**Six-axis collaborative robot arm**

**Who it is for**
- Small workshops, labs and colleges that order from our catalogue and install the arm themselves.
- It tends machines, picks, places and drives screws beside people, with no fence.

**What it must do**
- Carry 5 kg, gripper included, with the load's centre up to 50 mm beyond the tool face.
- Reach 933 mm, from the shoulder axis to the tool's turning axis.
- Turn every joint at 150°/s or faster.
- Turn the tool at least 300° each way, and every other joint at least 140° each way.
- Repeat a position within ±0.1 mm.
- Hold the loaded arm in any position when power fails.
- Work eight hours a day, at full reach for about a tenth of the time and otherwise within two thirds of it.

**Limits**
- Mass: 26 kg at most, so that two people can lift it into place.
- Foot, with its panel connector: within a 160 mm square.
- No cables outside the arm.
- Contact with people within ISO/TS 15066.
- Indoors, 5 to 35 °C, IP54; on a bench, wall or ceiling.
- Any electronics inside can be reached with hand tools while the arm stays mounted.

**What it fits**
- Tools: ISO 9409-1-50-4-M6, with 24 V at 1 A and digital signals at the tool.
- Mounting plate: four M8 bolts on a 132 mm circle, on the diagonals; two 5 mm dowels at x, y = 32.5, 51 mm and −32.5, −51 mm.
- Our cabinet: 48 V at 600 W, CANopen, and 24 V at 2.2 A and 12 V rails that its emergency stop cuts.

**Volume and making**
- 500 arms a year.
- We have sheet-metal, welding, machining, printing and assembly shops, with outside foundries, forges, moulders, extruders, heat treaters, finishers and circuit-board makers.

**Design reasoning**

## What the joints must hold

The worst case is the arm stretched out level. The links are 443 and 385 mm long. The load's centre can then lie √(105² + 145²) = 179 mm past wrist 1, or 1.007 m from the shoulder. Payload gives 5 × 9.81 × 1.007 = 49 N m. The arm's own weight adds about 73 N m, an estimate from the link masses, so the shoulder holds about 122 N m. On a wall the base axis is level and holds about 125 N m, because the links also lie to one side of it.

The elbow needs about 49 N m. Wrist 1 needs 49 × 0.179 = 8.8 N m for the load and about 2 N m for the hardware beyond it, so 11 N m.

## Two joint sizes

Six purpose-made links, each with its own drive, would mean a different casting and core for every joint. I use self-contained modules with a T-shaped housing instead, joined by plain tubes. The arm needs three large and three small ones, so 1,500 of each size a year.

One size throughout would be simpler still. But a large module weighs about 5.2 kg and a small one 1.5 kg. Three more large ones at the wrist would add 11 kg, which breaks the mass limit and takes the shoulder past 200 N m. A third size would suit the elbow better, but adds a whole family of pieces. The elbow therefore gets a large module with torque to spare.

The reach adds up as 443 + 385 + 105 = 933 mm.

## Gear, motor and bearing

A planetary reducer with 3 arcminutes of backlash would let the tool move 0.8 mm at full reach when the load reverses. A 100:1 strain wave gear has practically none. The large module takes size 25 and the small one size 14.

| | Large | Small |
|---|---|---|
| Highest static need | 125 N m | 11 N m |
| Rated / peak at the joint | 140 / 200 N m | 14 / 36 N m |
| Motor | 2 N m, 630 W | 0.3 N m, 95 W |
| Brake at the joint | 200 N m | 30 N m |
| Output bearing, tilt | 220 N m | 50 N m |

On a bench the base bearing takes the arm's moment as tilt, about 125 of its 220 N m. At 180°/s the motors turn at 3,000 rpm. The frameless motor sits in an aluminium sleeve, on two ball bearings preloaded by a wave washer.

A 19-bit encoder on the output resolves 2π / 524,288 × 933 = 0.011 mm at the tool. A second encoder on the rotor serves the motor.

## Stopping when the power fails

A pin that drops into a slotted wheel is small. At 3,000 rpm, though, one of twelve slots passes in 1.7 ms, and the arm drops to the next slot before it holds. A spring-applied disc brake clamps at any angle. At the large rotor, 2 N m × 100 gives 200 N m, 1.6 times the need.

All six coils take 3 × 10 + 3 × 7 = 51 W, or 2.13 A of the cabinet's 24 V rail. At 5 °C the cold copper draws about 6 % more, 2.26 A against the 2.2 A supplied, so the controller must release the brakes in turn, cutting each to 40 % duty once it is open. When the emergency stop cuts that rail, the brakes set whatever the processors do.

## Cables through the joints

A hollow steel shaft runs from the output back through the rotor. It turns slowly with the output and keeps the wires off the fast shaft. Its bore is 17 mm in a large joint and 8.5 mm in a small one. Two power wires and a bus cable lie loose in it and twist, and a rubber clip keeps the twist off their plugs.

Slip rings everywhere would allow endless turning, but a capsule with 1 A ways can't feed the next motor. Only wrist 3, which turns 360° each way, has one. The tool draws 24 / 0.85 / 48 = 0.59 A through it.

## Joining the modules

A ring of axial bolts would need a flange wider than the housing, or access through the gear. I use a spigot in a socket, held by radial screws: sixteen M4 on a large seam and twelve M3 on a small one. By hand estimate, friction holds 260 N m of tilt in a large seam and 55 N m in a small one. A rubber band covers the heads.

The output flange is C45 steel, because its spigot wall is only 4.5 mm thick and gives an M4 about one diameter of thread. The aluminium tube ends have room for two.

A small seam at the elbow end of the forearm could see more than its 55 N m when the elbow drives at peak. There the forearm tube is bonded straight onto the cast bend.

## Housings, tubes and covers

The housings are A356, gravity die cast on a sand core. The branch is wider inside than its socket, so a solid steel core couldn't be drawn. Walls are about 4 mm, and only the three mouths and the seats inside are milled. The foot and bend are cast in the same alloy.

The tubes are drawn 6061 with 3 mm walls. At 200 N m the 2.8 mm bored ends see about 10 MPa in the upper tube and 18 MPa in the forearm. A pin hole triples that, to 54 MPa at most, against a fatigue strength of about 95 MPa. The upper tube's bonds are 22 mm long, and a cross pin at each end sets the angle.

Shafts, sleeves and hubs are turned. The caps are moulded ABS with 1° of draft, and the bands are moulded EPDM. Carrier plates and the foot cover are laser cut.

## Heat and dirt

A large drive loses about 10 W. It flows through a soft pad and an aluminium block into the carrier plate, then by three 12 mm pillars and the end shield to the sleeve and housing. I estimate 33 K over the housing. How far motor and brake warm the housing itself has still to be worked out.

Each seam has an O-ring squeezed 23 %, each cap a foam gasket squeezed 32 %, and each output a lip seal.

## Building and repairing it

Motor and gear go into the housing from the front. Brake, encoders and boards go in from the back. The arm is then built outward from the upper tube, with the harness threaded before each seam closes. The foot goes on last, then the caps.

Three screws free a cap and open the boards. Once the boards and carrier plate are out, the brake comes off by its own screws. The gear can be changed without opening the motor, because the wave generator is screwed on from the gear's side.

## Check against the brief

- **Payload:** met; 125 of 140 N m in the large joints and 11 of 14 N m at wrist 1.
- **Reach:** met, 933 mm.
- **Speed:** 180°/s from the motors' 3,000 rpm; to be tested with the load at full reach. There, at 150°/s, the shoulder alone puts out 122 × 2.62 = 320 W before losses, so the controller must share the 600 W between joints.
- **Travel:** met at the joints; elbow ±160°, tool ±360°, the others ±180°. On a flat surface the shoulder misses its 140°: the elbow housing touches down at about 98°, where 443 × cos 98° uses up the 60 mm under it. The 140° needs a narrow pedestal, at least 443 × cos 40° − 60 = 279 mm high; do you want one, or is 98° enough? Some folded poses would make links touch, and only the controller prevents that. A hand could be crushed there, so the limit must be safety-rated and leave room for it, at the cost of some poses.
- **Repeatability, ±0.1 mm:** to be tested.
- **Holding without power:** met, 200 and 30 N m. Stopping is slower: falling at full speed and full reach, (200 − 125) / 12 kg m² gives about 6 rad/s², so half a second, in which the load falls about 0.8 m. That must be tested. There is no hand release; a brake is freed with 24 V, switched by a board that runs on 48 V. Someone pinned in a power cut couldn't be freed without both, so a release box comes with the arm and is kept charged beside it. It plugs into the foot's socket in place of the cabinet. Its 24 V battery feeds the brake rail, and the boards through a converter to 48 V. A held button then frees one brake at a time, with a helper holding the arm. The 12 V rail stays dead, so no motor can drive.
- **Duty:** to be tested. The cubic mean at the shoulder is about 87 N m, which is the gear's life rating, with no margin; on a wall the base sees about 89 N m, just over it. Wrist 1's 11 N m, with the load held out level, is also just over the 10 N m life rating usual for a size 14 gear of this kind. Longer work at full reach or with a level tool shortens the gears' lives. Before release those lives must be worked out, with acceleration included. How many years do you need? A joint that falls short needs a larger gear.
- **Mass:** met, about 23 kg against 26.
- **Foot:** met; the connector reaches 72 mm from the axis, against 80.
- **No outside cables:** met. The life of the twisting wires is to be tested.
- **ISO/TS 15066:** missed at full speed and reach, with ½ × 12 × 3.14² = 59 J against the 1.6 J allowed on the chest; to be tested at lower speeds. Contact is sensed from motor current, without torque sensors. Near people the controller needs safety-rated limits on speed, worked out from contact and that fall, and on force, because a slow arm can still clamp someone; 150°/s then needs a scanner to show nobody is near. The limits' values need contact tests. Each joint also has only one processor to read its encoders and motor current, so the second channel that a safety rating needs has still to be designed.
- **IP54 and 35 °C:** to be tested.
- **Mounting position:** the joints hold the load on bench, wall and ceiling; on any flat surface the shoulder's travel falls short, as above.
- **Access to electronics:** met; three screws open each joint's boards, and the tool flange's twelve uncover the tool board.
- **Tool face, tool supply, mounting plate and cabinet:** the first three are met, with four M6 on 50 mm, 24 V at 1 A, and four M8 on 132 mm with both dowels. The cabinet's supplies and bus fit, but the arm also counts on a braking chopper there. Does yours have one? If not, it must be added.
- **500 a year:** the chosen processes suit it, but the machining hours for 3,000 modules aren't worked out; not costed.

The safety-rated limits, scanner, release box and pedestal aren't in the model that follows yet. The three safety-rated limits, the release box and the working out of the gears' lives hold up its release, and the scanner holds up its 150°/s; the pedestal holds up neither.

design.py (build123d, millimetres) builds the pieces and their assembly, and ends with product, the parts list, where each made piece names the folder of its shop programs. Its other words: bodies: what moves as one, the first standing still; joins: how the copies of a body hold; joints: a tree, each at 0 in the pose drawn; couples: gears, screws, belts and cables; cables: drawn only; order: each copy with the way it comes from, and how far; show: about six seconds of the product at work; stands: false if it is held, hung or bolted down; mounted: what a wall, door or bench holds; yearly: how many are made in a year; spec: the ratings, loads, sizes and flows of such a product; drives: what moves each axis; tools: tool points with their payload. Part 1 of 3:

FILE: design.py
"""Six-axis collaborative arm: 5 kg payload, 933 mm reach, three large and three small joint modules.

A module's pieces share one frame: z along the joint from output to cap, x along the branch,
the origin where the two cross. A socket's frame has z out of its mouth and x toward its key slot.
"""
import functools
import math
from collections import namedtuple
from types import SimpleNamespace

from build123d import *


# ---------------------------------------------------------------- links and pose
SHOULDER_HEIGHT = 120
UPPER_ARM = 443
FOREARM = 385
ELBOW_OFFSET = 128  # between the planes of the two tubes
TOOL_OFFSET = 95  # from the wrist 2 axis to the tool face
BASE_ANGLE, SHOULDER_ANGLE, ELBOW_ANGLE, WRIST_1_ANGLE, WRIST_2_ANGLE = 31, -7, 89, 55, 86  # from the upright pose
PAYLOAD_KG = 5
RATIO = 100
SPEED = 180

# ---------------------------------------------------------------- joint modules: (large, small)
JOINT_SIZES = dict(
    name=("Large", "Small"),
    # housing
    barrel_r=(60, 38), branch_r=(59, 37), blend=(7, 6),
    mate_z=(-65, -54), branch_x=(76, 51),
    seam_z=(48, 26), seam_angle=(24, 24),
    wall=(4, 3.5), bulkhead_t=(8, 6), relief_r=(34, 20), relief_x=(53, 35.5),
    gear_bore_d=(111.5, 69), seal_d=(113, 70), seal_z=(-58.5, -48.5), seal_t=(4, 3.5),
    # cap
    cap_z=(82, 64), cap_edge=(8, 7), cheek_x=(38, None),
    post_r=(48, 28), post_m=(3, 2.5), cap_boss_d=(10, 8.6), cap_well_d=(6.4, 5.3),
    post_l=(26, 27), short_post_l=(8, 27), post_stud_l=(10, 8), cap_screw_l=(8, 6), post_pocket_d=(6.6, 5.4),
    # socket and spigot between modules
    band_w=(10, 7), neck_d=(116, 72),
    band_bore_d=(114.2, 70.5), socket_d=(100, 62), socket_depth=(15, 10.5), spigot_l=(14.5, 10), pilot_play=(0.1, 0.07), socket_play=(0.06, 0.05),
    ring_screws=(16, 12), ring_standard=("ISO4762", "ISO7380"), ring_m=(4, 3), ring_head_t=(4, 1.65), ring_l=(8, 6), tube_screw_l=(12, 10),
    ring_at=(6, 3.9), pocket_w=(13, 9.8), pocket_r=(2.8, 1.8),
    step_at=(9, 6.4), groove_at=(10.8, 7.2), o_ring_d=(96, 58), tube_end_bore_d=(83, 48),
    # output flange and hollow shaft
    collar_d=(109, 68), collar_t=(2, 1.5), land_d=(102, 63), spigot_bore_d=(91, 55),
    output_r=(26, 14.5), output_screws=(12, 8), output_m=(5, 3), output_l=(12, 8), output_web=(4.5, 3),
    hollow_d=(20, 11), hollow_bore_d=(17, 8.5), hollow_seat_d=(19.5, 10.5), inner_seal=((26, 4), (16, 3)), shaft_o_ring_d=(19.5, 10.5),
    head_d=(34, 21), head_t=(2, 1.5), head_bolt_r=(13.5, 8.2), head_m=(2.5, 2), head_screw_l=(6, 4),
    # cup-type strain wave gear with its crossed roller bearing
    gear_size=(25, 14), pitch_d=(64, 36), roller_d=(78, 42), tilt_moment=(220, 50),
    cup_l=(34, 23.5), cup_boss_d=(40, 23), cup_boss_t=(3, 2.4),  # long-cup high-torque sets of sizes 25 and 14, whose boss bore is hollow_d
    gear_boss_l=(1.8, 1.5), roller_l=(14, 8), cup_nest=(2, 1.5), gear_d=(90, 54),
    gear_flange_d=(110, 68), gear_flange_t=(13, 7), gear_pilot_d=(76, 46), gear_pilot_l=(4, 3), gear_o_ring_d=(82, 50),
    gear_bolt_r=(49, 31), gear_screws=(12, 8), gear_m=(4, 3), gear_l=(25, 16), dowel_d=(4, 3), dowel_l=(20, 14),
    cam_t=(10, 6), cam_hub_d=(45.2, 25.1), cam_pilot_d=(42, 23.2), cam_recess=(3, 1.5),
    cam_bolt_r=(17.5, 9.8), cam_screws=(6, 4), cam_m=(3, 2), cam_l=(12, 8),
    # motor
    sleeve_d=(90, 56), sleeve_flange_t=(4, 3.5), sleeve_end_z=(21, 5),
    stator_d=(76, 45), stator_bore_d=(50, 28), stator_z=(-11.5, -13.5), stator_l=(26, 12),
    shaft_bore_d=(22, 12), rotor_seat_d=(32, 19), hub_seat_d=(28, 16), rear_bearing_z=(16.5, 3),
    front_bearing=((45, 58, 7), (25, 37, 7)), rear_bearing=((30, 42, 7), (17, 26, 5)), shaft_seal_d=(55, 35), preload=(200, 60),
    washer_d=(41.6, 25.6), washer_bore_d=(34.6, 20.4), washer_strip=(0.7, 0.35), washer_free=(2.1, 1.75), washer_waves=(3, 3),
    shield_t=(5, 7), shield_bolt_r=(41.3, 25), shield_m=(3, 2.5), shield_l=(12, 10), shield_sink=(0, 2.8),
    # spring-applied disc brake and its hub
    brake_d=(76, 50), brake_bore_d=(44, 26.5), brake_l=(14, 12), brake_plate_t=(2, 1.5), armature_t=(2.3, 1.8),
    brake_bolt_r=(34.5, 22.5), brake_m=(3, 2), brake_screw_l=(20, 16), brake_thread=(8, 4.6), disc_d=(62, 40), disc_t=(2.2, 1.8),
    hub_d=(48, 28.5), hub_flats=(43, 25.6), hub_set_m=(4, 3), hub_set_l=(6, 4),
    # encoders, carrier and boards
    code_d=(42, 25), code_bore_d=(32, 19), code_hub_d=(37, 23), code_hub_t=(5, 4), code_hub_lip=(1, 0.6), set_m=(2.5, 2), set_l=(8, 6),
    pillar_l=(18, 16), deck_r=(52.5, 31.5), flat_x=(46, 28.5), encoder_bearing=((25, 32, 4), (15, 21, 4)),
    lower_standoff_l=(12, 12), upper_standoff_l=(10, 9), brake_plug_angle=(98, 147), cooled=(True, False),
    power_plug=((16, 10, 5.2), (10, 7.5, 4.5)), motor_plug=((16, 13, 5.2), (9.5, 9.5, 4.5)), plug_pin_d=(1.9, 1.2),
    # harness
    harness_x=(50.5, 31.5), lead_r=(54.2, 33), power_wire=(2.6, 2.2), motor_wire=(2, 1.3),
    # ratings: N m at the joint, which the gear's limits for mean and repeated load set; the motor's N m, watts and amperes
    rated=(140, 14), peak=(200, 36), motor_torque=(2, 0.3), motor_watts=(630, 95), motor_amps=(16, 2.6),
    # the brake's N m at the rotor, and its coil's watts at 24 V
    brake_torque=(2, 0.3), brake_watts=(10, 7),
)
LARGE, SMALL = SIZES = [SimpleNamespace(**{key: pair[k] for key, pair in JOINT_SIZES.items()}) for k in (0, 1)]

RUNNING_GAP = 0.5  # between a housing's mouth and the next link
EDGE, BREAK = 0.5, 0.3  # lead-in chamfer, and broken edge
SLIP, BOND = 0.04, 0.06  # on diameter
CLOSE_FIT, BEARING_FIT, GEAR_FIT, SEAL_FIT = 0.02, 0.01, 0.01, 0.1  # on diameter, ground or finely turned
GRIND_STOCK = 0.1
CAST_STOCK, CORE_FILLET = 1.5, 2
BAND_T = 1.5
CAP_WALL, CAP_FLOOR, CAP_DRAFT, CHEEK_ANGLE, CHEEK_BLEND = 2.5, 2, 1, 52, 8
CAP_BROW = ((1, 0), (0.7, 0.15), (0.35, 0.5), (0, 1))  # a large cap's crowned bevel, up to the crease round its face: drop and inset, in edges
POST_POCKET = 2  # the posts enter the cap this far
GASKET_T, GASKET_GAP, BEAD = 2.5, 1.7, 0.6  # closed-cell foam, squeezed 32 %; it stands proud as a bead
KEY_D, KEY_L, KEY_AT, KEY_IN = 3, 8, 3, 3.3  # key pin of a spigot
HEAD_SINK = 0.2  # a seam's screw heads lie this far under the band
SEAL_T, SEAL_BITE, SEAL_RAMP_L, WASHER_T = 4, 0.2, 1.5, 1
O_RING_CORD, GROOVE_W, GROOVE_DEPTH = 1.5, 2, 1.15  # squeezed 23 %, the groove filled to 77 %
SOCKET_STEP, LEAD_IN = 1, 30  # the O-ring's bore is this much smaller than the pilot, behind a ramp
WINDING_L = 3.5
CLIP_FLANGE_D, CLIP_FLANGE_T, CLIP_SLOT, CLIP_SQUEEZE, STRAND_R = 16, 4, 2, 0.4, 2.1  # cable clip
SLIP_RING_D, SLIP_RING_L, SLIP_FLANGE_D, SLIP_FLANGE_T, SLIP_BOLT_R, SLIP_SCREW = 8, 14, 20, 1, 7.8, (1.6, 4)
SLIP_STEM_D, SLIP_FLATS, SLIP_LEAD_D, FORK_PLAY, FORK_FLANGE_T = 4, 6, 2.4, 0.4, 0.8
BRAKE_GAP, DISC_PLAY, HUB_CLEAR, HUB_SET_ANGLES = 0.15, 0.1, 0.5, (135, 225)
SHIELD_PILOT_L, SHIELD_BOSS_WALL, HEAD_SCREWS = 2, 3, 4
BLOCK_W, BLOCK_L, BLOCK_T, BLOCK_AT, BLOCK_PITCH, BLOCK_SCREW = 25, 26, 10, (4.5, -35.5), 17, (3, 12)  # heat block under a large bridge
PAD_T, PAD_POST_AT, PILLAR_D, PILLAR_SCREW = 2.5, (-13, -46), 12, (3, 12)  # the pad is squeezed 20 %
CODE_T, READER_BOARD_T, READER_T, AIR_GAP, READER_SPAN, READER_SCREW_SPAN = 2, 1, 1.9, 0.6, 60, 38  # encoders
SET_FLAT = 0.3
CARRIER_DOWEL_D, CARRIER_DOWEL_L, CARRIER_DOWEL_ANGLES, CARRIER_FLOAT = 3, 26, (105, 285), 0.3
PLATE_T, BOARD_T, BOARD_HOLE_D, BOARD_BOLT_R, BOARD_M, BOARD_CHEEK_X = 4, 1.6, 14, 27, 2.5, 40
WINDOW_W, WINDOW_L = 17, 10.5  # the control board's window
ENCODER_PLUG, BRAKE_PLUG, HEADER = (6.5, 10.8, 4.3), (6.5, 5.8, 4.3), (4, 15)
BUS_PLUG, BUS_AMPS = (7.2, 9.8, 2), 3  # Pico-Lock 1.5 mm power connector; its flat plug passes a wrist's hollow shaft edgewise
OUTLET_PLUG, SLIP_RING_AMPS = (10, 9, 4.5), 1  # a wrist board's outlet: minus, plus behind the slip ring's fuse, plus
BUS_WIRE, BUS_ASIDE, BUS_LIFT, BUS_NOTCH_W, SIGNAL_WIRE = 2.6, -4.6, 1.4, 3.6, 1.2  # the bus cable has four cores of 0.2 mm2 (AWG 24)
POST_ANGLES = (60, 300, 180)  # the last is under the cheek of a large cap
BOARD_ANGLES = (90, 210, 330)
MOTOR_LEAD_ANGLE, MOTOR_READER_ANGLE, OUTPUT_READER_ANGLE = 240, 270, 30

for s in SIZES:  # stations that follow from the sizes
    s.front_z = s.mate_z + RUNNING_GAP
    s.o_ring_bore_d = s.socket_d - SOCKET_STEP
    s.ring_seat_r = s.neck_d / 2 - s.ring_head_t - HEAD_SINK
    s.flange_z = s.mate_z - s.spigot_l
    s.head_z = s.flange_z - s.head_t
    s.gear_z = s.flange_z + s.output_web
    s.cup_z = s.gear_z + s.roller_l - s.cup_nest
    s.cam_z = s.cup_z + s.cup_l
    s.nose_z = s.cam_z + 1
    s.gear_back_z = s.nose_z + s.gear_pilot_l
    s.bulkhead_z = s.gear_back_z + s.sleeve_flange_t
    s.shaft_z = s.cam_z - s.cam_recess
    s.front_bearing_z = s.nose_z + SEAL_T + 1
    s.shield_z = s.sleeve_end_z - SHIELD_PILOT_L
    s.shield_top_z = s.sleeve_end_z + s.shield_t
    s.hub_z = s.shield_top_z + HUB_CLEAR
    s.disc_z = s.shield_top_z + s.brake_plate_t + BRAKE_GAP / 2
    s.armature_z = s.disc_z + s.disc_t + BRAKE_GAP / 2
    s.brake_top_z = s.shield_top_z + s.brake_l
    s.plate_z = s.shield_top_z + s.pillar_l
    s.deck_z = s.plate_z + PLATE_T
    s.motor_code_z = s.plate_z - READER_T - AIR_GAP - CODE_T
    s.hub_set_z = s.motor_code_z - s.hub_set_m - 0.5
    s.output_code_z = s.deck_z + READER_T + AIR_GAP
    s.code_hub_top_z = s.output_code_z + CODE_T + s.code_hub_t
    s.hollow_end_z = s.code_hub_top_z - s.code_hub_lip
    s.set_z = s.output_code_z + CODE_T + 2
    s.power_z = s.deck_z + s.lower_standoff_l
    s.control_z = s.power_z + BOARD_T + s.upper_standoff_l
    s.reader_bolt_r = s.code_d / 2 + 4.5

# ---------------------------------------------------------------- foot, tubes, bend, tool flange
FOOT_W, FOOT_T, FOOT_CORNER, FOOT_TOP_R, FOOT_BOTTOM_R, FOOT_DRAFT = 118, 16, 14, 59.8, 62.3, 2
FOOT_H = SHOULDER_HEIGHT + LARGE.mate_z
FOOT_BOLT_R, FOOT_BOLT_D, FOOT_WELL_D, FOOT_WELL_Z = 66, 9, 15, 14  # four M8 on a 132 mm circle
FOOT_BLEND, FOOT_NOTCHES, FOOT_NOTCH_D, FOOT_NOTCH_SINK, FOOT_NOTCH_DEPTH = 5, 24, 4, 5.8, 2
FOOT_ROOM_R, FOOT_BOSS_D, FOOT_DOWEL_D, FOOT_DOWEL_AT = 53, 10, 5, (32.5, 51)
COVER_D, COVER_T, COVER_DEPTH, COVER_BOLT_R, COVER_SEAT_D = 111, 1.5, 5, 48.5, 104
FOOT_GASKET = (COVER_SEAT_D + 0.4, COVER_D - 0.4)
INLET_Z, INLET_M, INLET_PITCH, INLET_FACE_D, INLET_FACE_Y, INLET_L = 24, 20, 1.5, 26, 58, 18

UPPER_TUBE_D, FORE_TUBE_D = 100, 75
TUBE_WALL, TUBE_SEAT_CUT, UPPER_LAP, FORE_LAP = 3, 0.4, 22, 24
UPPER_PIN_ANGLE, FORE_PIN_ANGLE = 270, 270  # of the cross pins, from the x of the socket where the tube starts
FLARE_T, FLARE_R = 2.5, 8
FORE_COLLAR_T, FORE_RECESS_D = 1.5, SMALL.neck_d + 0.1  # the forearm tube covers the collars that it stops on
BEND_X = 82  # from the elbow axis to the forearm tube
BEND_Z = -ELBOW_OFFSET - LARGE.mate_z
BEND_WALL = 4.5
UPPER_END_L = FLARE_T + FLARE_R
UPPER_TUBE_L = UPPER_ARM - 2 * (LARGE.branch_x + UPPER_END_L)
FORE_TUBE_L = FOREARM - BEND_X - SMALL.branch_x

TOOL_D, TOOL_L = 75, TOOL_OFFSET + SMALL.mate_z
TOOL_SPIGOT_D, TOOL_SPIGOT_L, TOOL_RECESS_D, TOOL_RECESS_L, TOOL_BOLT_R = 63, 6.5, 31.5, 6.2, 25  # ISO 9409-1-50-4-M6
TOOL_ROOM_D, TOOL_FLOOR_Z, TOOL_BOARD_D, TOOL_BOARD_BOLT_R, TOOL_BOARD_T = 58, -26, 50, 21, 4
TOOL_PORT_Z, TOOL_PORT_M, TOOL_PORT_FACE_D, TOOL_PORT_Y, TOOL_PORT_L = -17, 8, 12, 36.5, 10
TOOL_PLUG, TOOL_LOOP_R = (6.5, 6.8, 4.3), 7.5  # the slip ring's plug passes the hollow shaft; its lead lies in a loop

# ---------------------------------------------------------------- standard threads and screws
PITCH = {1.6: 0.35, 2: 0.4, 2.5: 0.45, 3: 0.5, 4: 0.7, 5: 0.8, 6: 1}
TAP_DRILL = {1.6: 1.25, 2: 1.6, 2.5: 2.05, 3: 2.5, 4: 3.3, 5: 4.2, 6: 5}
CLEARANCE = {1.6: 1.8, 2: 2.4, 2.5: 2.9, 3: 3.4, 4: 4.5, 5: 5.5}
CAP_HEAD = {1.6: (3, 1.5), 2: (3.8, 1.5), 2.5: (4.5, 2), 3: (5.5, 2.5), 4: (7, 3), 5: (8.5, 4)}  # ISO 4762: head, key
BUTTON_HEAD = {3: (5.7, 1.65, 2)}  # ISO 7380: head, its height, key
POST_FLATS = {2.5: 4.5, 3: 5.5}
UP, DOWN = Vector(0, 0, 1), Vector(0, 0, -1)
ON_BASE = (Align.CENTER, Align.CENTER, Align.MIN)


# ================================================================ drawing aids
def polar(r, angle, z=0):
    return Vector(r * math.cos(math.radians(angle)), r * math.sin(math.radians(angle)), z)


def spaced(count, start=0):
    return [start + 360 * k / count for k in range(count)]


def tan(angle):
    return math.tan(math.radians(angle))


def stepped(start, steps, edge, sign):
    """(r, z) corners of a stepped face from z = start up; a step is (diameter, z of its end), a taper has two diameters."""
    corners, z = [], start
    for d, end in steps:
        first, last = d if isinstance(d, tuple) else (d, d)
        corners += [(first / 2, z), (last / 2, end)]
        z = end
    points = []
    for k, (r, z) in enumerate(corners):
        beside = k + 1 if k % 2 else k - 1
        drop = (r - corners[beside][0]) * sign if 0 <= beside < len(corners) else math.inf
        size = min(edge, 0.4 * drop, abs(z - corners[k ^ 1][1]) / 3)
        if size > 0.05:
            along = (size if k % 2 == 0 else -size)
            taper = (corners[k ^ 1][0] - r) / (corners[k ^ 1][1] - z)
            pair = [(r - sign * size, z), (r + taper * along, z + along)]
            points += pair[::-1] if k % 2 else pair
        elif not points or math.dist(points[-1], (r, z)) > 1e-6:
            points.append((r, z))
    return points


def outside(start, *steps, edge=EDGE):
    return stepped(start, steps, edge, 1)


def inside(start, *steps, edge=EDGE):
    return stepped(start, steps, edge, -1)


def half_section(outer, inner=None):
    """The face to revolve about z. A third number on a corner is the radius of the arc that leads to it."""
    inner = inner or [(0, outer[0][1]), (0, outer[-1][1])]
    corners = [*outer, *inner[::-1]]
    with BuildSketch(Plane.XZ) as section:
        with BuildLine():
            for a, b in zip(corners, corners[1:] + corners[:1]):
                RadiusArc(a[:2], b[:2], b[2]) if len(b) > 2 else Line(a[:2], b[:2])
        make_face()
    return section.sketch


def closed_face(points):
    """A section for a loft: a smooth closed curve through the points."""
    return Face(Wire([Edge.make_spline(points, periodic=True, parameters=list(range(len(points) + 1)))]))


Bore = namedtuple("Bore", "at along d depth tap thread pitch ream sink flat", defaults=(0, 0, 0, 0, 0, False))


def through(at, along, d, length):
    return Bore(at, along, d, length + 0.5)


def tapped(at, along, m, thread, pitch=None):
    """Threaded for that length, and drilled two and a half pitches further."""
    core = round(m - pitch, 1) if pitch else TAP_DRILL[m]
    pitch = pitch or PITCH[m]
    return Bore(at, along, core, round(thread + 2.5 * pitch, 1), tap=m, thread=thread, pitch=pitch)


def tapped_through(at, along, m, length, pitch=None):
    return tapped(at, along, m, round(length + 2 * (pitch or PITCH[m]), 1), pitch)


def reamed(at, along, d, length):
    return Bore(at, along, d - 0.2, length + 1, ream=d)


def chamfered(bore):
    return bore._replace(sink=max(bore.d, bore.tap, bore.ream) + 2 * BREAK)


def drill(bores):
    """Cuts the bores in the part that is being built."""
    cutters = []
    for bore in bores:
        r = bore.d / 2
        wide, length = (bore.tap / 2, bore.thread) if bore.tap else (bore.ream / 2, bore.depth - 0.5) if bore.ream else (r, 0)
        mouth = [(bore.sink / 2, 0), (wide, bore.sink / 2 - wide)] if bore.sink else [(wide, 0)]
        step = [(wide, length), (r, length)] if length else []
        point = bore.depth + (0 if bore.flat else r / tan(59))
        cutter = revolved(tuple([(0, 0), *mouth, *step, (r, bore.depth), (0, point)]))
        cutters.append(cutter.moved(Location(Plane(bore.at, z_dir=bore.along))))
    for cutter in cutters:
        add(cutter, mode=Mode.SUBTRACT, clean=False)


@functools.cache
def revolved(corners):
    return Solid.revolve(Face(Wire.make_polygon([(r, 0, z) for r, z in corners])), 360, Axis.Z)


Groove = namedtuple("Groove", "d start end")


def turned(outline, bores=(), groove=None):
    with BuildPart() as part:
        revolve(half_section(*outline), Axis.Z)
        if groove:
            with BuildSketch(Plane.XZ):
                with Locations((groove.d / 2, groove.start)):
                    Rectangle(groove.d, groove.end - groove.start, align=(Align.MIN, Align.MIN))
            revolve(axis=Axis.Z, mode=Mode.SUBTRACT)
        drill(bores)
    return part.part


def ring(bore_d, outer_d, start, length, edge=0.3):
    return turned((outside(start, (outer_d, start + length), edge=edge), inside(start, (bore_d, start + length), edge=edge)))


# ================================================================ socket and spigot between modules
# A bolted seam. The spigot's shoulder sits on the mouth, and a ring of headed screws, on flats in pockets under the band, clamps the neck onto the spigot:
# sixteen M4 cap screws of class 12.9 at 3 N m (large), or twelve M3 button head screws of class 10.9 at 1.2 N m (small), tightened crosswise with thread lock.
# Friction alone then holds about 400 or 90 N m of torque and 260 or 55 N m of tilt. The screws go 1 d into a steel output flange, and 2 d into an aluminium tube end.
def ring_angles(s):
    return spaced(s.ring_screws, 180 / s.ring_screws)


def socket_steps(s):
    """From a socket's floor up: the O-ring's bore, its ramp, and the pilot. The O-ring passes screw holes and key slot without touching them."""
    ramp = SOCKET_STEP / 2 / tan(LEAD_IN)
    return (s.o_ring_bore_d, -s.step_at - ramp), ((s.o_ring_bore_d, s.socket_d), -s.step_at), (s.socket_d, 0)


def spigot_steps(s, z):
    """The O-ring's land and the pilot of a spigot whose shoulder is at z."""
    return (s.o_ring_bore_d - 2 * s.pilot_play, z - s.step_at), (s.socket_d - s.socket_play, z)


def socket_bores(s, frame):
    """The screws' radial holes, from the flats of their pockets."""
    wall = s.ring_seat_r - s.socket_d / 2
    return [through(frame.from_local_coords(polar(s.ring_seat_r, a, -s.ring_at)), frame.from_local_coords(polar(-1, a)) - frame.origin, CLEARANCE[s.ring_m], wall) for a in ring_angles(s)]


def spigot_bores(s, z, bore_d):
    """The screws' threads and the key pin's hole in a spigot whose shoulder is at z."""
    r = s.socket_d / 2
    return [*[tapped_through(polar(r, a, z - s.ring_at), polar(-1, a), s.ring_m, r - bore_d / 2) for a in ring_angles(s)],
            reamed(polar(r, 0, z - KEY_AT), polar(-1, 0), KEY_D, KEY_IN + 0.3)]


def spigot_groove(s, z):
    return Groove(s.o_ring_bore_d - 2 * GROOVE_DEPTH, z - s.groove_at - GROOVE_W, z - s.groove_at)


def make_o_ring(middle_d):
    """Drawn into its groove's floor and the face opposite alike."""
    with BuildPart() as o_ring:
        Torus(middle_d / 2, O_RING_CORD / 2)
    return o_ring.part


def screw_pockets(s):
    """Milled down the neck from the mouth; each leaves a flat for a screw's head."""
    with BuildPart() as pockets:
        with BuildSketch():
            with PolarLocations(s.ring_seat_r, s.ring_screws, ring_angles(s)[0]):
                RectangleRounded(s.pocket_w, s.pocket_w, s.pocket_r, align=(Align.MIN, Align.CENTER))
        extrude(amount=-s.band_w)
    return pockets.part


def cut_socket(s, frame):
    """Neck, stepped bore, key slot, screw pockets and holes, in the part that is being built."""
    neck, reach = outside(-s.band_w, (s.neck_d, 0), edge=BREAK)[2:], s.neck_d / 2 + 20
    bore = inside(-s.socket_depth, *socket_steps(s))[2:]
    add(frame * revolved(((s.neck_d / 2, -s.band_w), *neck, (reach, 0), (reach, -s.band_w))), mode=Mode.SUBTRACT)
    add(frame * revolved(((0, -s.socket_depth), (s.o_ring_bore_d / 2, -s.socket_depth), *bore, (0, 0))), mode=Mode.SUBTRACT)
    with Locations(frame * Pos((s.socket_d + s.neck_d) / 4, 0, 0)):
        Box(s.neck_d - s.socket_d, KEY_D + 0.1, 2 * (KEY_AT + KEY_D / 2 + 0.5), mode=Mode.SUBTRACT)
    add(frame * screw_pockets(s), mode=Mode.SUBTRACT)
    drill(socket_bores(s, frame))


def make_band(s):
    """Rubber ring that is stretched over a neck and its screws. The bore is drawn free and the outside as fitted"""
    return ring(s.band_bore_d, s.neck_d + 2 * BAND_T, -s.band_w, s.band_w, edge=0)


# ================================================================ housing and cap
def branch_frame(s):
    return Plane((s.branch_x, 0, 0), x_dir=(0, 1, 0), z_dir=(1, 0, 0))


def seam_plane(s, lift=0):
    return Plane((0, 0, s.seam_z), x_dir=(1, 0, tan(s.seam_angle)), z_dir=(-tan(s.seam_angle), 0, 1)).offset(lift)


def tee(barrel_r, branch_r, blend, reach):
    """Barrel and branch, blended, with their three ends running long."""
    with BuildPart() as body:
        Cylinder(barrel_r, 2 * reach, rotation=(0, 0, 180))
        with BuildSketch(Plane.YZ):
            Circle(branch_r)
        extrude(amount=reach)
        fillet(body.edges().filter_by(GeomType.BSPLINE), blend)
    return body.part


def housing_skin(s):
    return tee(s.barrel_r, s.branch_r, s.blend, 2 * s.barrel_r + 20)


def core_plug(frame, radius, length):
    """A round length of sand core that ends, with a rounded edge, on that plane."""
    with BuildPart() as plug:
        Cylinder(radius, length, align=ON_BASE)
        fillet(plug.edges().sort_by(Axis.Z)[0], CORE_FILLET)
    return plug.part.moved(Location(frame))


def housing_room(s):
    """What the sand core leaves: the tee, less the bulkhead and the socket's thick ring."""
    reach, ring_x = 2 * s.barrel_r + 20, s.branch_x - s.socket_depth - 1
    front, back = s.bulkhead_z - CAST_STOCK, s.bulkhead_z + s.bulkhead_t
    with BuildPart() as room:
        add(core_plug(Plane((ring_x, 0, 0), x_dir=(0, 0, 1), z_dir=(-1, 0, 0)), s.branch_r - s.wall - 0.5, ring_x))
        with BuildSketch(Plane.YZ):
            Circle(s.o_ring_bore_d / 2 - CAST_STOCK)
        extrude(amount=reach)
        with Locations((0, 0, front)):
            Box(2 * ring_x, reach, back - front, align=ON_BASE, mode=Mode.SUBTRACT)
        add(core_plug(Plane((s.relief_x, 0, 0), x_dir=(0, 0, 1), z_dir=(1, 0, 0)), s.relief_r, s.branch_x - s.relief_x))  # room for the next module's screw heads
        add(core_plug(Plane((0, 0, back), x_dir=(-1, 0, 0), z_dir=UP), s.barrel_r - s.wall, reach - back))
        add(core_plug(Plane((0, 0, front), x_dir=(-1, 0, 0), z_dir=DOWN), s.gear_bore_d / 2 - CAST_STOCK, reach + front))
        with Locations((0, 0, front)):
            Cylinder(s.sleeve_d / 2 - CAST_STOCK, back - front, rotation=(0, 0, 180), align=ON_BASE)
    return room.part


def housing_blank(s, stock):
    """The casting, with that much stock on its three mouths."""
    with BuildPart() as blank:
        add(housing_skin(s))
        split(bisect_by=seam_plane(s, stock), keep=Keep.BOTTOM)
        split(bisect_by=Plane.XY.offset(s.front_z - stock), keep=Keep.TOP)
        split(bisect_by=branch_frame(s).offset(stock), keep=Keep.BOTTOM)
        add(housing_room(s), mode=Mode.SUBTRACT)
    return blank.part


def gear_angles(s):
    return spaced(s.gear_screws, 180 / s.gear_screws)


def gear_dowel_at(s, z):
    return polar(s.gear_bolt_r, 180, z)


def bulkhead_bores(s):
    return [*[tapped_through(polar(s.gear_bolt_r, a, s.bulkhead_z), UP, s.gear_m, s.bulkhead_t) for a in gear_angles(s)],
            reamed(gear_dowel_at(s, s.bulkhead_z), UP, s.dowel_d, s.bulkhead_t + 0.5)]


def make_housing(s):
    back = s.bulkhead_z + s.bulkhead_t
    bore = [*inside(s.front_z, (s.seal_d, s.seal_z))[:2], (s.seal_d / 2, s.seal_z), (s.gear_bore_d / 2, s.seal_z), (s.gear_bore_d / 2, s.bulkhead_z),
            *inside(s.bulkhead_z, (s.sleeve_d, back))[:2], (s.sleeve_d / 2, back)]
    with BuildPart() as housing:
        add(housing_blank(s, 0))
        revolve(half_section(bore), Axis.Z, mode=Mode.SUBTRACT)  # seal seat, gear room, sleeve pilot
        drill(bulkhead_bores(s))
        cut_socket(s, branch_frame(s))
    return housing.part


def cap_section(z, radius, cheek):
    """A circle that is flattened at x = -cheek, with well-rounded corners."""
    ways = [polar(1, angle) for angle in spaced(48)]
    return closed_face([way * (radius ** -CHEEK_BLEND + (max(-way.X, 0) / cheek) ** CHEEK_BLEND) ** (-1 / CHEEK_BLEND) + UP * z for way in ways])


def cap_body(s, wall=0):
    """The cap's outside, or with wall the room in it; both run on below the seam."""
    low = s.seam_z - s.barrel_r * tan(s.seam_angle) - 2 - wall
    top, edge = s.cap_z - wall, s.cap_edge - wall * (0.7 if s.cheek_x else 1)
    radius = lambda z: s.barrel_r + BEAD - wall - (z - low - wall) * tan(CAP_DRAFT)
    with BuildPart() as body:
        if s.cheek_x:
            side = [(low + (top - edge - low) * k / 12, 0) for k in range(-2, 13)]
            brow = [(top - edge * drop, edge * inset) for drop, inset in CAP_BROW]
            cheek = lambda z: s.cheek_x + (s.cap_z - z) / tan(CHEEK_ANGLE) - wall / math.sin(math.radians(CHEEK_ANGLE))
            for rows in (side, brow):
                loft([cap_section(z, radius(z) - inset, cheek(z) - 0.6 * inset) for z, inset in rows])
        else:
            with Locations((0, 0, low)):
                Cone(radius(low), radius(top), top - low, align=ON_BASE)
            fillet(body.edges().sort_by(Axis.Z)[-1], edge)
    return body.part


def post_tops(s):
    return [polar(s.post_r, a, s.deck_z + length) for a, length in zip(POST_ANGLES, (s.post_l, s.post_l, s.short_post_l))]


def cap_bosses(s):
    """Each has a pocket that goes over its post before the gasket touches, and keeps the cap from sliding down the seam."""
    rise, r, pocket = 30, s.cap_boss_d / 2, s.post_pocket_d / 2
    boss = revolved(((0, 0), (pocket, 0), (pocket + 0.05, 0.5 - POST_POCKET), (pocket + 0.5, -POST_POCKET), (r, -POST_POCKET), (r + rise * tan(CAP_DRAFT), rise), (0, rise)))
    with BuildPart() as bosses:
        with Locations(*post_tops(s)):
            add(boss)
    return bosses.part


def cap_wells(s):
    """The three screw wells with their holes."""
    rise, r, hole = 30, s.cap_well_d / 2, CLEARANCE[s.post_m] / 2
    well = revolved(((0, 0), (hole, 0), (hole, CAP_FLOOR), (r, CAP_FLOOR), (r + rise * tan(CAP_DRAFT), rise), (0, rise)))
    return [well.moved(Pos(top)) for top in post_tops(s)]


def make_cap(s):
    with BuildPart() as room:
        add(cap_body(s, CAP_WALL))
        add(cap_bosses(s), mode=Mode.SUBTRACT)
    with BuildPart() as cap:
        add(cap_body(s))
        add(room.part, mode=Mode.SUBTRACT)
        add(cap_wells(s), mode=Mode.SUBTRACT)
        split(bisect_by=seam_plane(s, GASKET_GAP), keep=Keep.TOP)
    return cap.part


def gasket_axes(s):
    """Half axes of the outer and the inner edge."""
    return [(r / math.cos(math.radians(s.seam_angle)), r) for r in (s.barrel_r + BEAD, s.barrel_r - s.wall)]


def make_gasket(s):
    outer, inner = gasket_axes(s)
    with BuildPart() as gasket:
        with BuildSketch():
            Ellipse(*outer)
            Ellipse(*inner, mode=Mode.SUBTRACT)
        extrude(amount=GASKET_T)
    return gasket.part


# ================================================================ output side
def output_angles(s):
    return spaced(s.output_screws, 180 / s.output_screws)


def output_dowel_at(s, z):
    return polar(s.output_r + s.dowel_d, 180, z)


def head_screws_at(s, z):
    return [polar(s.head_bolt_r, a, z) for a in spaced(HEAD_SCREWS, 180 / HEAD_SCREWS)]


def output_flange_outline(s):
    end = s.seal_z + 0.5
    return (outside(s.flange_z, *spigot_steps(s, s.mate_z), (s.collar_d, s.mate_z + s.collar_t), (s.land_d, end)),
            inside(s.flange_z, (s.hollow_d, s.gear_z), (s.roller_d - 2 + SLIP, s.gear_z + s.gear_boss_l), (s.spigot_bore_d, end), edge=0.3))


def output_flange_bores(s):
    return [*[through(polar(s.output_r, a, s.flange_z), UP, CLEARANCE[s.output_m], s.output_web) for a in output_angles(s)],
            *[tapped_through(at, UP, s.head_m, s.output_web) for at in head_screws_at(s, s.flange_z)],
            reamed(output_dowel_at(s, s.flange_z), UP, KEY_D, s.output_web + 0.3)]


def make_output_flange(s):
    return turned(output_flange_outline(s), output_flange_bores(s) + spigot_bores(s, s.mate_z, s.spigot_bore_d), spigot_groove(s, s.mate_z))


def hollow_seats(s):
    """Ground in one holding, as diameter, start and end: the pilot in the output flange, the seals' land, the encoder hub's seat."""
    seat_z = s.plate_z - 1
    return [(s.hollow_d - CLOSE_FIT, s.flange_z, s.gear_z), (s.hollow_d - SEAL_FIT, s.gear_z, seat_z - SEAL_RAMP_L), (s.hollow_seat_d - CLOSE_FIT, seat_z, s.hollow_end_z)]


def hollow_shaft_outline(s, stock=0):
    """Its head is screwed flat on the output flange, which squares it. The seals go on over the taper; it is hardened under the inner seal's lip."""
    pilot, land, seat = [(d + 2 * stock, end) for d, _, end in hollow_seats(s)]
    return (outside(s.head_z, (s.head_d, s.flange_z + stock), *[pilot] * (not stock), land, ((land[0], seat[0]), land[1] + SEAL_RAMP_L), seat, edge=0.3),
            inside(s.head_z, (s.hollow_bore_d, s.hollow_end_z), edge=0.3))


def hollow_shaft_bores(s):
    return [through(at, UP, CLEARANCE[s.head_m], s.head_t) for at in head_screws_at(s, s.head_z)]


def set_flat(s):
    """The flat for the encoder hub's set screw: its distance from the axis, and where it starts."""
    return (s.hollow_seat_d - CLOSE_FIT) / 2 - SET_FLAT, s.set_z - s.set_m


def make_hollow_shaft(s):
    """Cable way through the joint; it also turns the output encoder."""
    flat, start = set_flat(s)
    with BuildPart() as shaft:
        revolve(half_section(*hollow_shaft_outline(s)), Axis.Z)
        with Locations((-flat, 0, start)):
            Box(s.hollow_d, s.hollow_d, s.hollow_d, align=(Align.MAX, Align.CENTER, Align.MIN), mode=Mode.SUBTRACT)
        drill(hollow_shaft_bores(s))
    return shaft.part


def code_hub_outline(s):
    """Journal, code ring's seat and bore are turned in one holding; the lip stops on the hollow shaft's end."""
    z, journal, end = s.output_code_z, s.encoder_bearing[0], s.code_hub_top_z
    return (outside(s.plate_z, (journal + BEARING_FIT, s.deck_z), (journal + 1.6, z), (s.code_bore_d - BOND, z + CODE_T), (s.code_hub_d, end), edge=0.3),
            inside(s.plate_z, (s.hollow_seat_d, s.hollow_end_z), (s.hollow_bore_d, end), edge=0.3))


def slip_screws_at(z):
    return [polar(SLIP_BOLT_R, a, z) for a in spaced(2, 90)]


def code_hub_bores(s):
    """For the set screw, and in a wrist's hub for the slip ring's flange."""
    return [tapped(polar(s.code_hub_d / 2, 180, s.set_z), polar(1, 0), s.set_m, (s.code_hub_d - s.hollow_seat_d) / 2 + 1),
            *[tapped(at, DOWN, SLIP_SCREW[0], SLIP_SCREW[1] - 0.4) for at in slip_screws_at(s.code_hub_top_z) if s is SMALL]]


def make_encoder_hub(s):
    return turned(code_hub_outline(s), code_hub_bores(s))


# ================================================================ bought strain wave gear
# The gear maker builds this unit to the joint's flange sizes round a catalogue long-cup gear set. Its grease is shut in by the rotor's two lip seals,
# an O-ring at the motor sleeve, one round the hollow shaft, and the roller bearing's own seal. That seal and the teeth are left out
def roller_track(s, play):
    """The crossed rollers, drawn as one ridge on the inner ring."""
    r, z, size = s.roller_d / 2 - 1 + play, s.gear_z + 0.62 * s.roller_l, s.roller_l / 4
    return [(r, z - size), (r + size, z), (r, z + size)]


def make_roller_inner_ring(s):
    r, end = s.roller_d / 2 - 1, s.gear_z + s.roller_l
    bores = [Bore(polar(s.output_r, a, s.gear_z), UP, s.output_m, s.roller_l - 1, flat=True) for a in output_angles(s)]
    bores.append(Bore(output_dowel_at(s, s.gear_z), UP, KEY_D + SLIP, 4, flat=True))
    gland = (s.hollow_d - SEAL_FIT + 2 * GROOVE_DEPTH, s.gear_z + GROOVE_W)  # the output flange shuts the shaft's O-ring in here
    return turned(([(r - 0.3, s.gear_z), (r, s.gear_z + 0.3), *roller_track(s, 0), (r, end)],
                   inside(s.gear_z, gland, (s.hollow_d + 0.2, s.cup_z), (s.cup_boss_d, end), edge=0.2)), bores)


def make_roller_outer_ring(s):
    r, start, end = s.roller_d / 2 - 0.95, s.gear_z + s.gear_boss_l + 0.8, s.gear_z + s.roller_l + 1
    return turned((outside(start, (s.gear_d, end)), [(r, start), *roller_track(s, 0.05), (r, end)]))


def gear_groove_d(s):
    """The middle of the O-ring's groove in the gear's back face."""
    return s.gear_o_ring_d + O_RING_CORD


def make_circular_spline(s):
    start, flange, end = s.gear_z + s.roller_l + 1, s.gear_back_z - s.gear_flange_t, s.gear_back_z
    with BuildPart() as spline:
        revolve(half_section(outside(start, (s.gear_d, flange), (s.gear_flange_d, end)),
                             inside(start, (s.roller_d + 3, s.cam_z - s.cam_t), (s.pitch_d + 0.1, s.nose_z - 0.3), (s.gear_pilot_d, end), edge=0.3)), Axis.Z)
        add(ring(gear_groove_d(s) - GROOVE_W, gear_groove_d(s) + GROOVE_W, end - GROOVE_DEPTH, GROOVE_DEPTH, edge=0), mode=Mode.SUBTRACT)
        drill([*[through(polar(s.gear_bolt_r, a, flange), UP, CLEARANCE[s.gear_m], s.gear_flange_t) for a in gear_angles(s)],
               through(gear_dowel_at(s, flange), UP, s.dowel_d + SLIP, s.gear_flange_t)])
    return spline.part


def make_flexspline(s):
    """The thin cup; its boss is fast in the inner ring's recess."""
    floor, wall = s.cup_z + s.cup_boss_t, 0.5
    return turned((outside(s.cup_z, (s.cup_boss_d, floor - wall), (s.pitch_d - 0.6, s.cam_z - s.cam_t), (s.pitch_d, s.cam_z), edge=0),
                   inside(s.cup_z, (s.hollow_d, floor), (s.pitch_d - 0.6 - 2 * wall, s.cam_z), edge=0)))


def cam_screws_at(s):
    return [polar(s.cam_bolt_r, a, s.cam_z - s.cam_t) for a in spaced(s.cam_screws)]


def make_wave_generator(s):
    """The cam's hub, which holds the pilot and the screws, with the flexible ball bearing round it; drawn round and as one"""
    start = s.cam_z - s.cam_t
    bores = [through(at, UP, round(1.1 * s.cam_m + 0.05, 1), s.shaft_z - start - 0.5) for at in cam_screws_at(s)]
    return turned((outside(start, (s.cam_hub_d, start + 0.5), (s.pitch_d - 1.7, s.cam_z), edge=0.2),
                   inside(start, (s.shaft_bore_d, s.shaft_z), (s.cam_pilot_d, s.cam_z), edge=0.3)), bores)


# ================================================================ motor
# The rotor lies between its two bearings' shoulders. The gear's pull goes into the sleeve, its push into the wave washer, whose preload is larger.
def rotor_seats(s):
    """The ground seats, as diameter, start and end: wave generator, shaft seal, front bearing, rear bearing, brake hub."""
    bore, _, width = s.front_bearing
    return [(s.cam_pilot_d - GEAR_FIT, s.shaft_z, s.cam_z + 0.3), (bore - SEAL_FIT, s.cam_z + 0.3, s.front_bearing_z - 1),
            (bore + BEARING_FIT, s.front_bearing_z - 1, s.front_bearing_z + width),
            (s.rear_bearing[0] + BEARING_FIT, s.rear_bearing_z, s.hub_z), (s.hub_seat_d - CLOSE_FIT, s.hub_z, s.motor_code_z + CODE_T)]


def rotor_shaft_outline(s, stock=0):
    cam, seal, front, rear, hub = [(d + 2 * stock, end) for d, _, end in rotor_seats(s)]
    seal_ramp, front_ramp, (seal_d, seal_t) = ((seal[0] - 1, seal[0]), cam[1] + 1), ((seal[0], front[0]), seal[1] + 1), s.inner_seal
    return (outside(s.shaft_z, cam, seal_ramp, seal, front_ramp, front, (s.front_bearing[0] + 2.4, front[1] + 2), (s.rotor_seat_d + 3, s.stator_z - 1),
                    (s.rotor_seat_d - BOND, s.rear_bearing_z), rear, hub, edge=0.3),
            inside(s.shaft_z, (seal_d, s.shaft_z + seal_t + 0.2), (s.shaft_bore_d, hub[1]), edge=0.3))


def rotor_shaft_bores(s):
    grip = s.cam_l - s.cam_t + s.cam_recess
    return [tapped(Vector(at.X, at.Y, s.shaft_z), UP, s.cam_m, grip + 2 * PITCH[s.cam_m]) for at in cam_screws_at(s)]


def rotor_flat(s):
    """The flats for the brake hub's set screws: their distance from the axis, and where they start."""
    return (s.hub_seat_d - CLOSE_FIT) / 2 - SET_FLAT, s.hub_set_z - s.hub_set_m / 2 - 0.5


def make_rotor_shaft(s):
    flat, start = rotor_flat(s)
    with BuildPart() as shaft:
        revolve(half_section(*rotor_shaft_outline(s)), Axis.Z)
        with Locations(*[Rot(0, 0, a) * Pos(flat, 0, start) for a in HUB_SET_ANGLES]):
            Box(s.hub_seat_d, s.hub_seat_d, s.hub_seat_d, align=(Align.MIN, Align.CENTER, Align.MIN), mode=Mode.SUBTRACT)
        drill(rotor_shaft_bores(s))
    return shaft.part


def sleeve_outline(s):
    _, outer, width = s.front_bearing
    pilot, pilot_d, body = s.bulkhead_z + s.bulkhead_t, s.sleeve_d - s.pilot_play, s.sleeve_d - 0.6
    return (outside(s.nose_z, (s.gear_pilot_d - GEAR_FIT, s.gear_back_z), (s.collar_d, s.bulkhead_z), (pilot_d, pilot), ((pilot_d, body), pilot + 2), (body, s.sleeve_end_z)),
            inside(s.nose_z, (s.shaft_seal_d, s.nose_z + SEAL_T), (outer - 5, s.front_bearing_z), (outer - BEARING_FIT, s.front_bearing_z + width),
                   (s.stator_d - 2.4, s.stator_z), (s.stator_d + BOND, s.sleeve_end_z), edge=0.3))


def shield_angles():
    return spaced(6, 30)

def sleeve_bores(s):
    return [*[through(polar(s.gear_bolt_r, a, s.gear_back_z), UP, CLEARANCE[s.gear_m], s.sleeve_flange_t) for a in gear_angles(s)],
            through(gear_dowel_at(s, s.gear_back_z), UP, s.dowel_d + 0.1, s.sleeve_flange_t),
            *[tapped(polar(s.shield_bolt_r, a, s.sleeve_end_z), DOWN, s.shield_m, s.shield_l + s.shield_sink - s.shield_t + 1) for a in shield_angles()]]


def make_motor_sleeve(s):
    return turned(sleeve_outline(s), sleeve_bores(s))


def make_stator(s):
    """Laminations between potted end windings."""
    start, end = s.stator_z - WINDING_L, s.stator_z + s.stator_l
    return turned((outside(start, (s.stator_d - 4, s.stator_z), (s.stator_d, end), (s.stator_d - 4, end + WINDING_L), edge=0.3),
                   inside(start, (s.stator_bore_d + 2, s.stator_z), (s.stator_bore_d, end), (s.stator_bore_d + 2, end + WINDING_L), edge=0.3)))


def make_magnet_rotor(s):
    return ring(s.rotor_seat_d, s.stator_bore_d - 1, s.stator_z - 1, s.stator_l + 2, edge=0.2)


def ball_track(size, play):
    """The face between a ball bearing's rings; the balls are drawn as one ridge."""
    bore, outer, width = size
    r = bore / 2 + 0.16 * (outer - bore) + play
    return [(r, 0), (r, 0.4 * width), (r + 0.1 * width, 0.5 * width), (r, 0.6 * width), (r, width)]


def make_bearing_inner(size):
    return turned((ball_track(size, 0), inside(0, (size[0], size[2]), edge=0.2)))


def make_bearing_outer(size):
    return turned((outside(0, (size[1], size[2]), edge=0.3), ball_track(size, 0.05)))


def make_lip_seal(shaft_d, outer_d, width):
    """A rubber-cased seal; lip and case are drawn into what they press on."""
    r, rim = shaft_d / 2, outer_d / 2
    wall = min(1.2, (rim - r) / 3)
    return turned((outside(0, (outer_d + SEAL_BITE, width), edge=0.3),
                   [(r + 2 * wall / 3, 0), (r - SEAL_BITE, width - 1.2), (r + wall / 2, width - 0.4), (r + wall, width - 0.4), (r + 4 * wall / 3, wall), (rim - wall, wall), (rim - wall, width)]))


def make_wave_washer(s):
    """Drawn flat, at its fitted height."""
    return ring(s.washer_bore_d, s.washer_d, 0, WASHER_T, edge=0)


def shield_outline(s):
    """A large shield's bearing sits in a boss that reaches into the end winding."""
    outer, width = s.rear_bearing[1:]
    boss = [(outer + 2 * SHIELD_BOSS_WALL, s.shield_z)] * (s.rear_bearing_z < s.shield_z)
    return (outside(s.rear_bearing_z, *boss, (s.stator_d + BOND - SLIP, s.sleeve_end_z), (2 * s.deck_r, s.shield_top_z)),
            inside(s.rear_bearing_z, (outer, s.rear_bearing_z + width + WASHER_T), (outer - 4.5, s.shield_top_z), edge=0.3))


def shield_bores(s):
    """For its own screws, which are sunk where the brake covers them, and for pillars, brake and the carrier's dowels."""
    top = s.shield_top_z
    screws, pillars = [polar(s.shield_bolt_r, a, top) for a in shield_angles()], [polar(s.post_r, a, top) for a in POST_ANGLES]
    return [*[through(at, DOWN, CLEARANCE[s.shield_m], s.shield_t) for at in screws],
            *[Bore(at, DOWN, CAP_HEAD[s.shield_m][0] + 0.5, s.shield_sink, flat=True) for at in screws if s.shield_sink],
            *[through(at, DOWN, CLEARANCE[s.post_m], s.shield_t) if s.cooled else tapped_through(at, DOWN, s.post_m, s.shield_t) for at in pillars],
            *[tapped(at, DOWN, s.brake_m, s.brake_thread) for at in brake_screws_at(s, top)],
            *[reamed(polar(s.post_r, a, top), DOWN, CARRIER_DOWEL_D, s.shield_t + 0.3) for a in CARRIER_DOWEL_ANGLES]]


def lead_notch(s):
    """Way of the motor leads through the end shield: the radius of its round end's centre, and its width."""
    return s.stator_d / 2 - (s.stator_d - s.stator_bore_d) / 4 + 2, 3 * s.motor_wire + 4


def make_end_shield(s):
    start, width = lead_notch(s)
    with BuildPart() as shield:
        revolve(half_section(*shield_outline(s)), Axis.Z)
        split(bisect_by=Plane.YZ.offset(s.flat_x), keep=Keep.BOTTOM)  # the harness passes here
        with BuildSketch():
            with Locations(polar(start + s.deck_r / 2, MOTOR_LEAD_ANGLE)):
                SlotCenterToCenter(s.deck_r, width, rotation=MOTOR_LEAD_ANGLE)
        extrude(amount=s.shield_top_z, mode=Mode.SUBTRACT)
        drill(shield_bores(s))
    return shield.part


# ================================================================ spring-applied disc brake
# Without current its springs clamp the disc between armature and plate, at any speed and angle: 2 N m (large) or 0.3 N m (small) at the rotor,
# over 1.6 times what the loaded arm asks, and well under the gear's momentary 3.7 or 0.7 N m. The coil has only the 0.15 mm gap to close.
def brake_screws_at(s, z):
    return [polar(s.brake_bolt_r, a, z) for a in POST_ANGLES]


def hub_drive_z(s):
    """Where the hub's flats end."""
    return s.armature_z - BRAKE_GAP - HUB_CLEAR


def brake_hub_outline(s):
    end = s.motor_code_z + CODE_T
    return (outside(s.hub_z, (s.hub_d, hub_drive_z(s)), (s.code_d, s.motor_code_z), (s.code_bore_d - BOND, end), edge=0.3),
            inside(s.hub_z, (s.hub_seat_d, end), edge=0.2))


def brake_hub_bores(s):
    return [tapped_through(polar(s.code_d / 2, a, s.hub_set_z), polar(-1, a), s.hub_set_m, (s.code_d - s.hub_seat_d) / 2) for a in HUB_SET_ANGLES]


def make_brake_hub(s):
    """Slides on cold, and is locked by two set screws on flats. Its four flats turn the disc; brake and disc lift off over its code ring."""
    with BuildPart() as hub:
        revolve(half_section(*brake_hub_outline(s)), Axis.Z)
        with Locations((0, 0, s.hub_z)):
            Box(s.hub_flats, s.hub_flats, 2 * s.hub_d, mode=Mode.INTERSECT)
        drill(brake_hub_bores(s))
    return hub.part


def make_brake(s):
    """Plate, spacers, armature and magnet of the bought brake, released. They are one piece, without coil and springs"""
    with BuildPart() as brake:
        add(ring(s.hub_d + 4, s.brake_d, s.shield_top_z, s.brake_plate_t))
        with Locations(*brake_screws_at(s, s.shield_top_z)):
            Cylinder(s.brake_m / 2 + 0.9, s.armature_z + 1 - s.shield_top_z, align=ON_BASE)
        revolve(half_section(outside(s.armature_z, (s.brake_d - 0.4, s.armature_z + s.armature_t), (s.brake_d, s.brake_top_z), edge=0.3),
                             inside(s.armature_z, (s.brake_bore_d, s.brake_top_z), edge=0.3)), Axis.Z)
        drill([through(at, DOWN, s.brake_m + 0.2, s.brake_l) for at in brake_screws_at(s, s.brake_top_z)])
    return brake.part


def make_brake_disc(s):
    """The brake's friction disc; its boss floats on the hub's flats."""
    with BuildPart() as disc:
        revolve(half_section(outside(s.hub_z, (s.hub_d + 3, s.disc_z), (s.disc_d, s.disc_z + s.disc_t), edge=0.2)), Axis.Z)
        with BuildSketch(Plane.XY.offset(s.hub_z)):
            Circle(s.hub_d / 2 + DISC_PLAY)
            Rectangle(s.hub_flats + DISC_PLAY, s.hub_flats + DISC_PLAY, mode=Mode.INTERSECT)
        extrude(amount=s.brake_l, mode=Mode.SUBTRACT)
    return disc.part


# ================================================================ carrier, encoders and boards
def reader_screws_at(s, angle, z):
    return [polar(s.reader_bolt_r, angle + side * READER_SCREW_SPAN / 2, z) for side in (1, -1)]


def standoffs_at(s, z):
    """Under a power board. A fourth holds a large one down on its thermal pad."""
    return [polar(BOARD_BOLT_R, a, z) for a in BOARD_ANGLES] + [Vector(*PAD_POST_AT, z)] * s.cooled


def block_screws_at(z):
    return [Vector(BLOCK_AT[0] + side * BLOCK_PITCH / 2, BLOCK_AT[1], z) for side in (1, -1)]


def carrier_bores(s):
    top = s.deck_z
    return [*[tapped_through(at, DOWN, BOARD_M, PLATE_T) for at in standoffs_at(s, top)],
            *[tapped_through(at, DOWN, 2, PLATE_T) for a in (MOTOR_READER_ANGLE, OUTPUT_READER_ANGLE) for at in reader_screws_at(s, a, top)],
            *[through(polar(s.post_r, a, top), DOWN, CLEARANCE[s.post_m], PLATE_T) for a in POST_ANGLES],
            *[through(at, DOWN, CLEARANCE[BLOCK_SCREW[0]], PLATE_T) for at in block_screws_at(top) if s.cooled],
            *[through(polar(s.post_r, a, top), DOWN, CARRIER_DOWEL_D + CARRIER_FLOAT, PLATE_T) for a in CARRIER_DOWEL_ANGLES]]


def deck_sketch(s):
    """A disc with a flat where the harness comes up."""
    with BuildSketch() as deck:
        Circle(s.deck_r)
        with Locations((s.flat_x + s.deck_r, 0)):
            Rectangle(2 * s.deck_r, 2 * s.deck_r, mode=Mode.SUBTRACT)
    return deck.sketch


def make_carrier_plate(s):
    """It holds both read heads and the output encoder's bearing. It floats on its dowels until that bearing has centred it on the hollow shaft; then the cap posts clamp it."""
    with BuildPart() as plate:
        with BuildSketch(Plane.XY.offset(s.plate_z)):
            add(deck_sketch(s))
            Circle(s.encoder_bearing[1] / 2, mode=Mode.SUBTRACT)
        extrude(amount=PLATE_T)
        drill(carrier_bores(s))
    return plate.part


def heat_block_bores():
    return [tapped_through(at, UP, BLOCK_SCREW[0], BLOCK_T) for at in block_screws_at(0)]


def make_heat_block():
    """A large bridge's heat goes through the pad into this block, and on by carrier, pillars, end shield and motor sleeve to the housing."""
    with BuildPart() as block:
        with Locations(BLOCK_AT):
            Box(BLOCK_W, BLOCK_L, BLOCK_T, align=ON_BASE)
        drill(heat_block_bores())
    return block.part


def make_thermal_pad():
    """Drawn at its free thickness, into the board."""
    with BuildPart() as pad:
        with Locations(BLOCK_AT):
            Box(BLOCK_W, BLOCK_L, PAD_T, align=ON_BASE)
    return pad.part


def pillar_outline():
    return outside(0, (PILLAR_D, LARGE.pillar_l), edge=0.3), None


def pillar_bores():
    return [tapped_through(Vector(), UP, LARGE.post_m, LARGE.pillar_l)]


def make_large_pillar():
    """Thick and of aluminium, to carry the bridge's heat."""
    return turned(pillar_outline(), pillar_bores())


def make_code_ring(s):
    return ring(s.code_bore_d, s.code_d, 0, CODE_T, edge=0.2)


def make_reader(s):
    """An arc of circuit board on z = 0 with the sensor chip over the code ring's track."""
    inner, outer = s.code_bore_d / 2, s.reader_bolt_r + 3
    with BuildPart() as reader:
        with BuildSketch():
            Circle(outer)
            Circle(inner, mode=Mode.SUBTRACT)
            Polygon((0, 0), *[tuple(polar(2 * outer, side * READER_SPAN / 2))[:2] for side in (-1, 1)], align=None, mode=Mode.INTERSECT)
            with Locations(*reader_screws_at(s, 0, 0)):
                Circle(1.1, mode=Mode.SUBTRACT)
        extrude(amount=READER_BOARD_T)
        with Locations(((s.code_d + s.code_bore_d) / 4 + 0.5, 0, 0)):
            Box(3, 4, READER_T, align=ON_BASE)
    return reader.part


def make_board(s):
    """A bare drive board: harness hole in the middle, notches for the cap's posts."""
    with BuildPart() as board:
        with BuildSketch():
            add(deck_sketch(s))
            Circle(BOARD_HOLE_D / 2, mode=Mode.SUBTRACT)
            if s.cheek_x:
                with Locations((-BOARD_CHEEK_X - s.deck_r, 0)):
                    Rectangle(2 * s.deck_r, 2 * s.deck_r, mode=Mode.SUBTRACT)
            for a in POST_ANGLES:
                with Locations(polar(s.post_r + 10, a)):
                    SlotCenterToCenter(20, s.cap_boss_d + (3 if s.cheek_x else -1.6), rotation=a, mode=Mode.SUBTRACT)
            with Locations(*standoffs_at(s, 0)):
                Circle(1.35, mode=Mode.SUBTRACT)
        extrude(amount=BOARD_T)
    return board.part


def plug_pins(s, size, count):
    """The round pins of a power or motor socket, in a row at its back."""
    length, width, _ = size
    return [Vector(s.plug_pin_d - length, min(width / count, 5) * (k - (count - 1) / 2)) for k in range(count)]


def shaft_socket(s):
    """Piece, size and poles of the power socket beside the hollow shaft."""
    return ("Wrist outlet plug", OUTLET_PLUG, 3) if s is SMALL else (f"{s.name} power plug", s.power_plug, 2)


def make_power_board(s):
    with BuildPart() as board:
        add(make_board(s))
        for plug, size, count in (("shaft power", *shaft_socket(s)[1:]), ("branch power", s.power_plug, 2), ("motor", s.motor_plug, 3)):
            with Locations(*[plug_places(s)[plug] * Pos(pin) for pin in plug_pins(s, size, count)]):
                Hole(s.plug_pin_d / 2)
    return board.part


def make_control_board():
    """One control board serves both sizes. The power plug and the cable clip below it are fitted through its window."""
    with BuildPart() as board:
        add(make_board(SMALL))
        with BuildSketch():
            with Locations((-WINDOW_L / 2, 0)):
                SlotCenterToCenter(WINDOW_L, WINDOW_W)
            with Locations(plug_places(SMALL)["branch bus"] * Pos(EDGE, 0)):  # in a wrist the bus cable bends down through this notch
                SlotOverall(SMALL.deck_r, BUS_NOTCH_W, align=(Align.MIN, Align.CENTER))
        extrude(amount=BOARD_T, mode=Mode.SUBTRACT)
    return board.part


def strand_places():
    """Where plus, minus and bus lie in a hollow shaft."""
    return [polar(STRAND_R, a) for a in (120, 240, 0)]


def make_cable_clip():
    """Pushed into the power board's hole over the threaded harness. Each slot is narrower than its strand, and keeps the joint's twist off the plug."""
    with BuildPart() as clip:
        revolve(half_section(outside(0, (BOARD_HOLE_D + CLIP_SQUEEZE, BOARD_T), (CLIP_FLANGE_D, BOARD_T + CLIP_FLANGE_T))), Axis.Z)
        with BuildSketch():
            with Locations(*[at + (math.copysign(CLIP_FLANGE_D / 2, at.X), 0) for at in strand_places()]):
                SlotCenterToCenter(CLIP_FLANGE_D, CLIP_SLOT)
        extrude(amount=BOARD_T + CLIP_FLANGE_T, mode=Mode.SUBTRACT)
    return clip.part
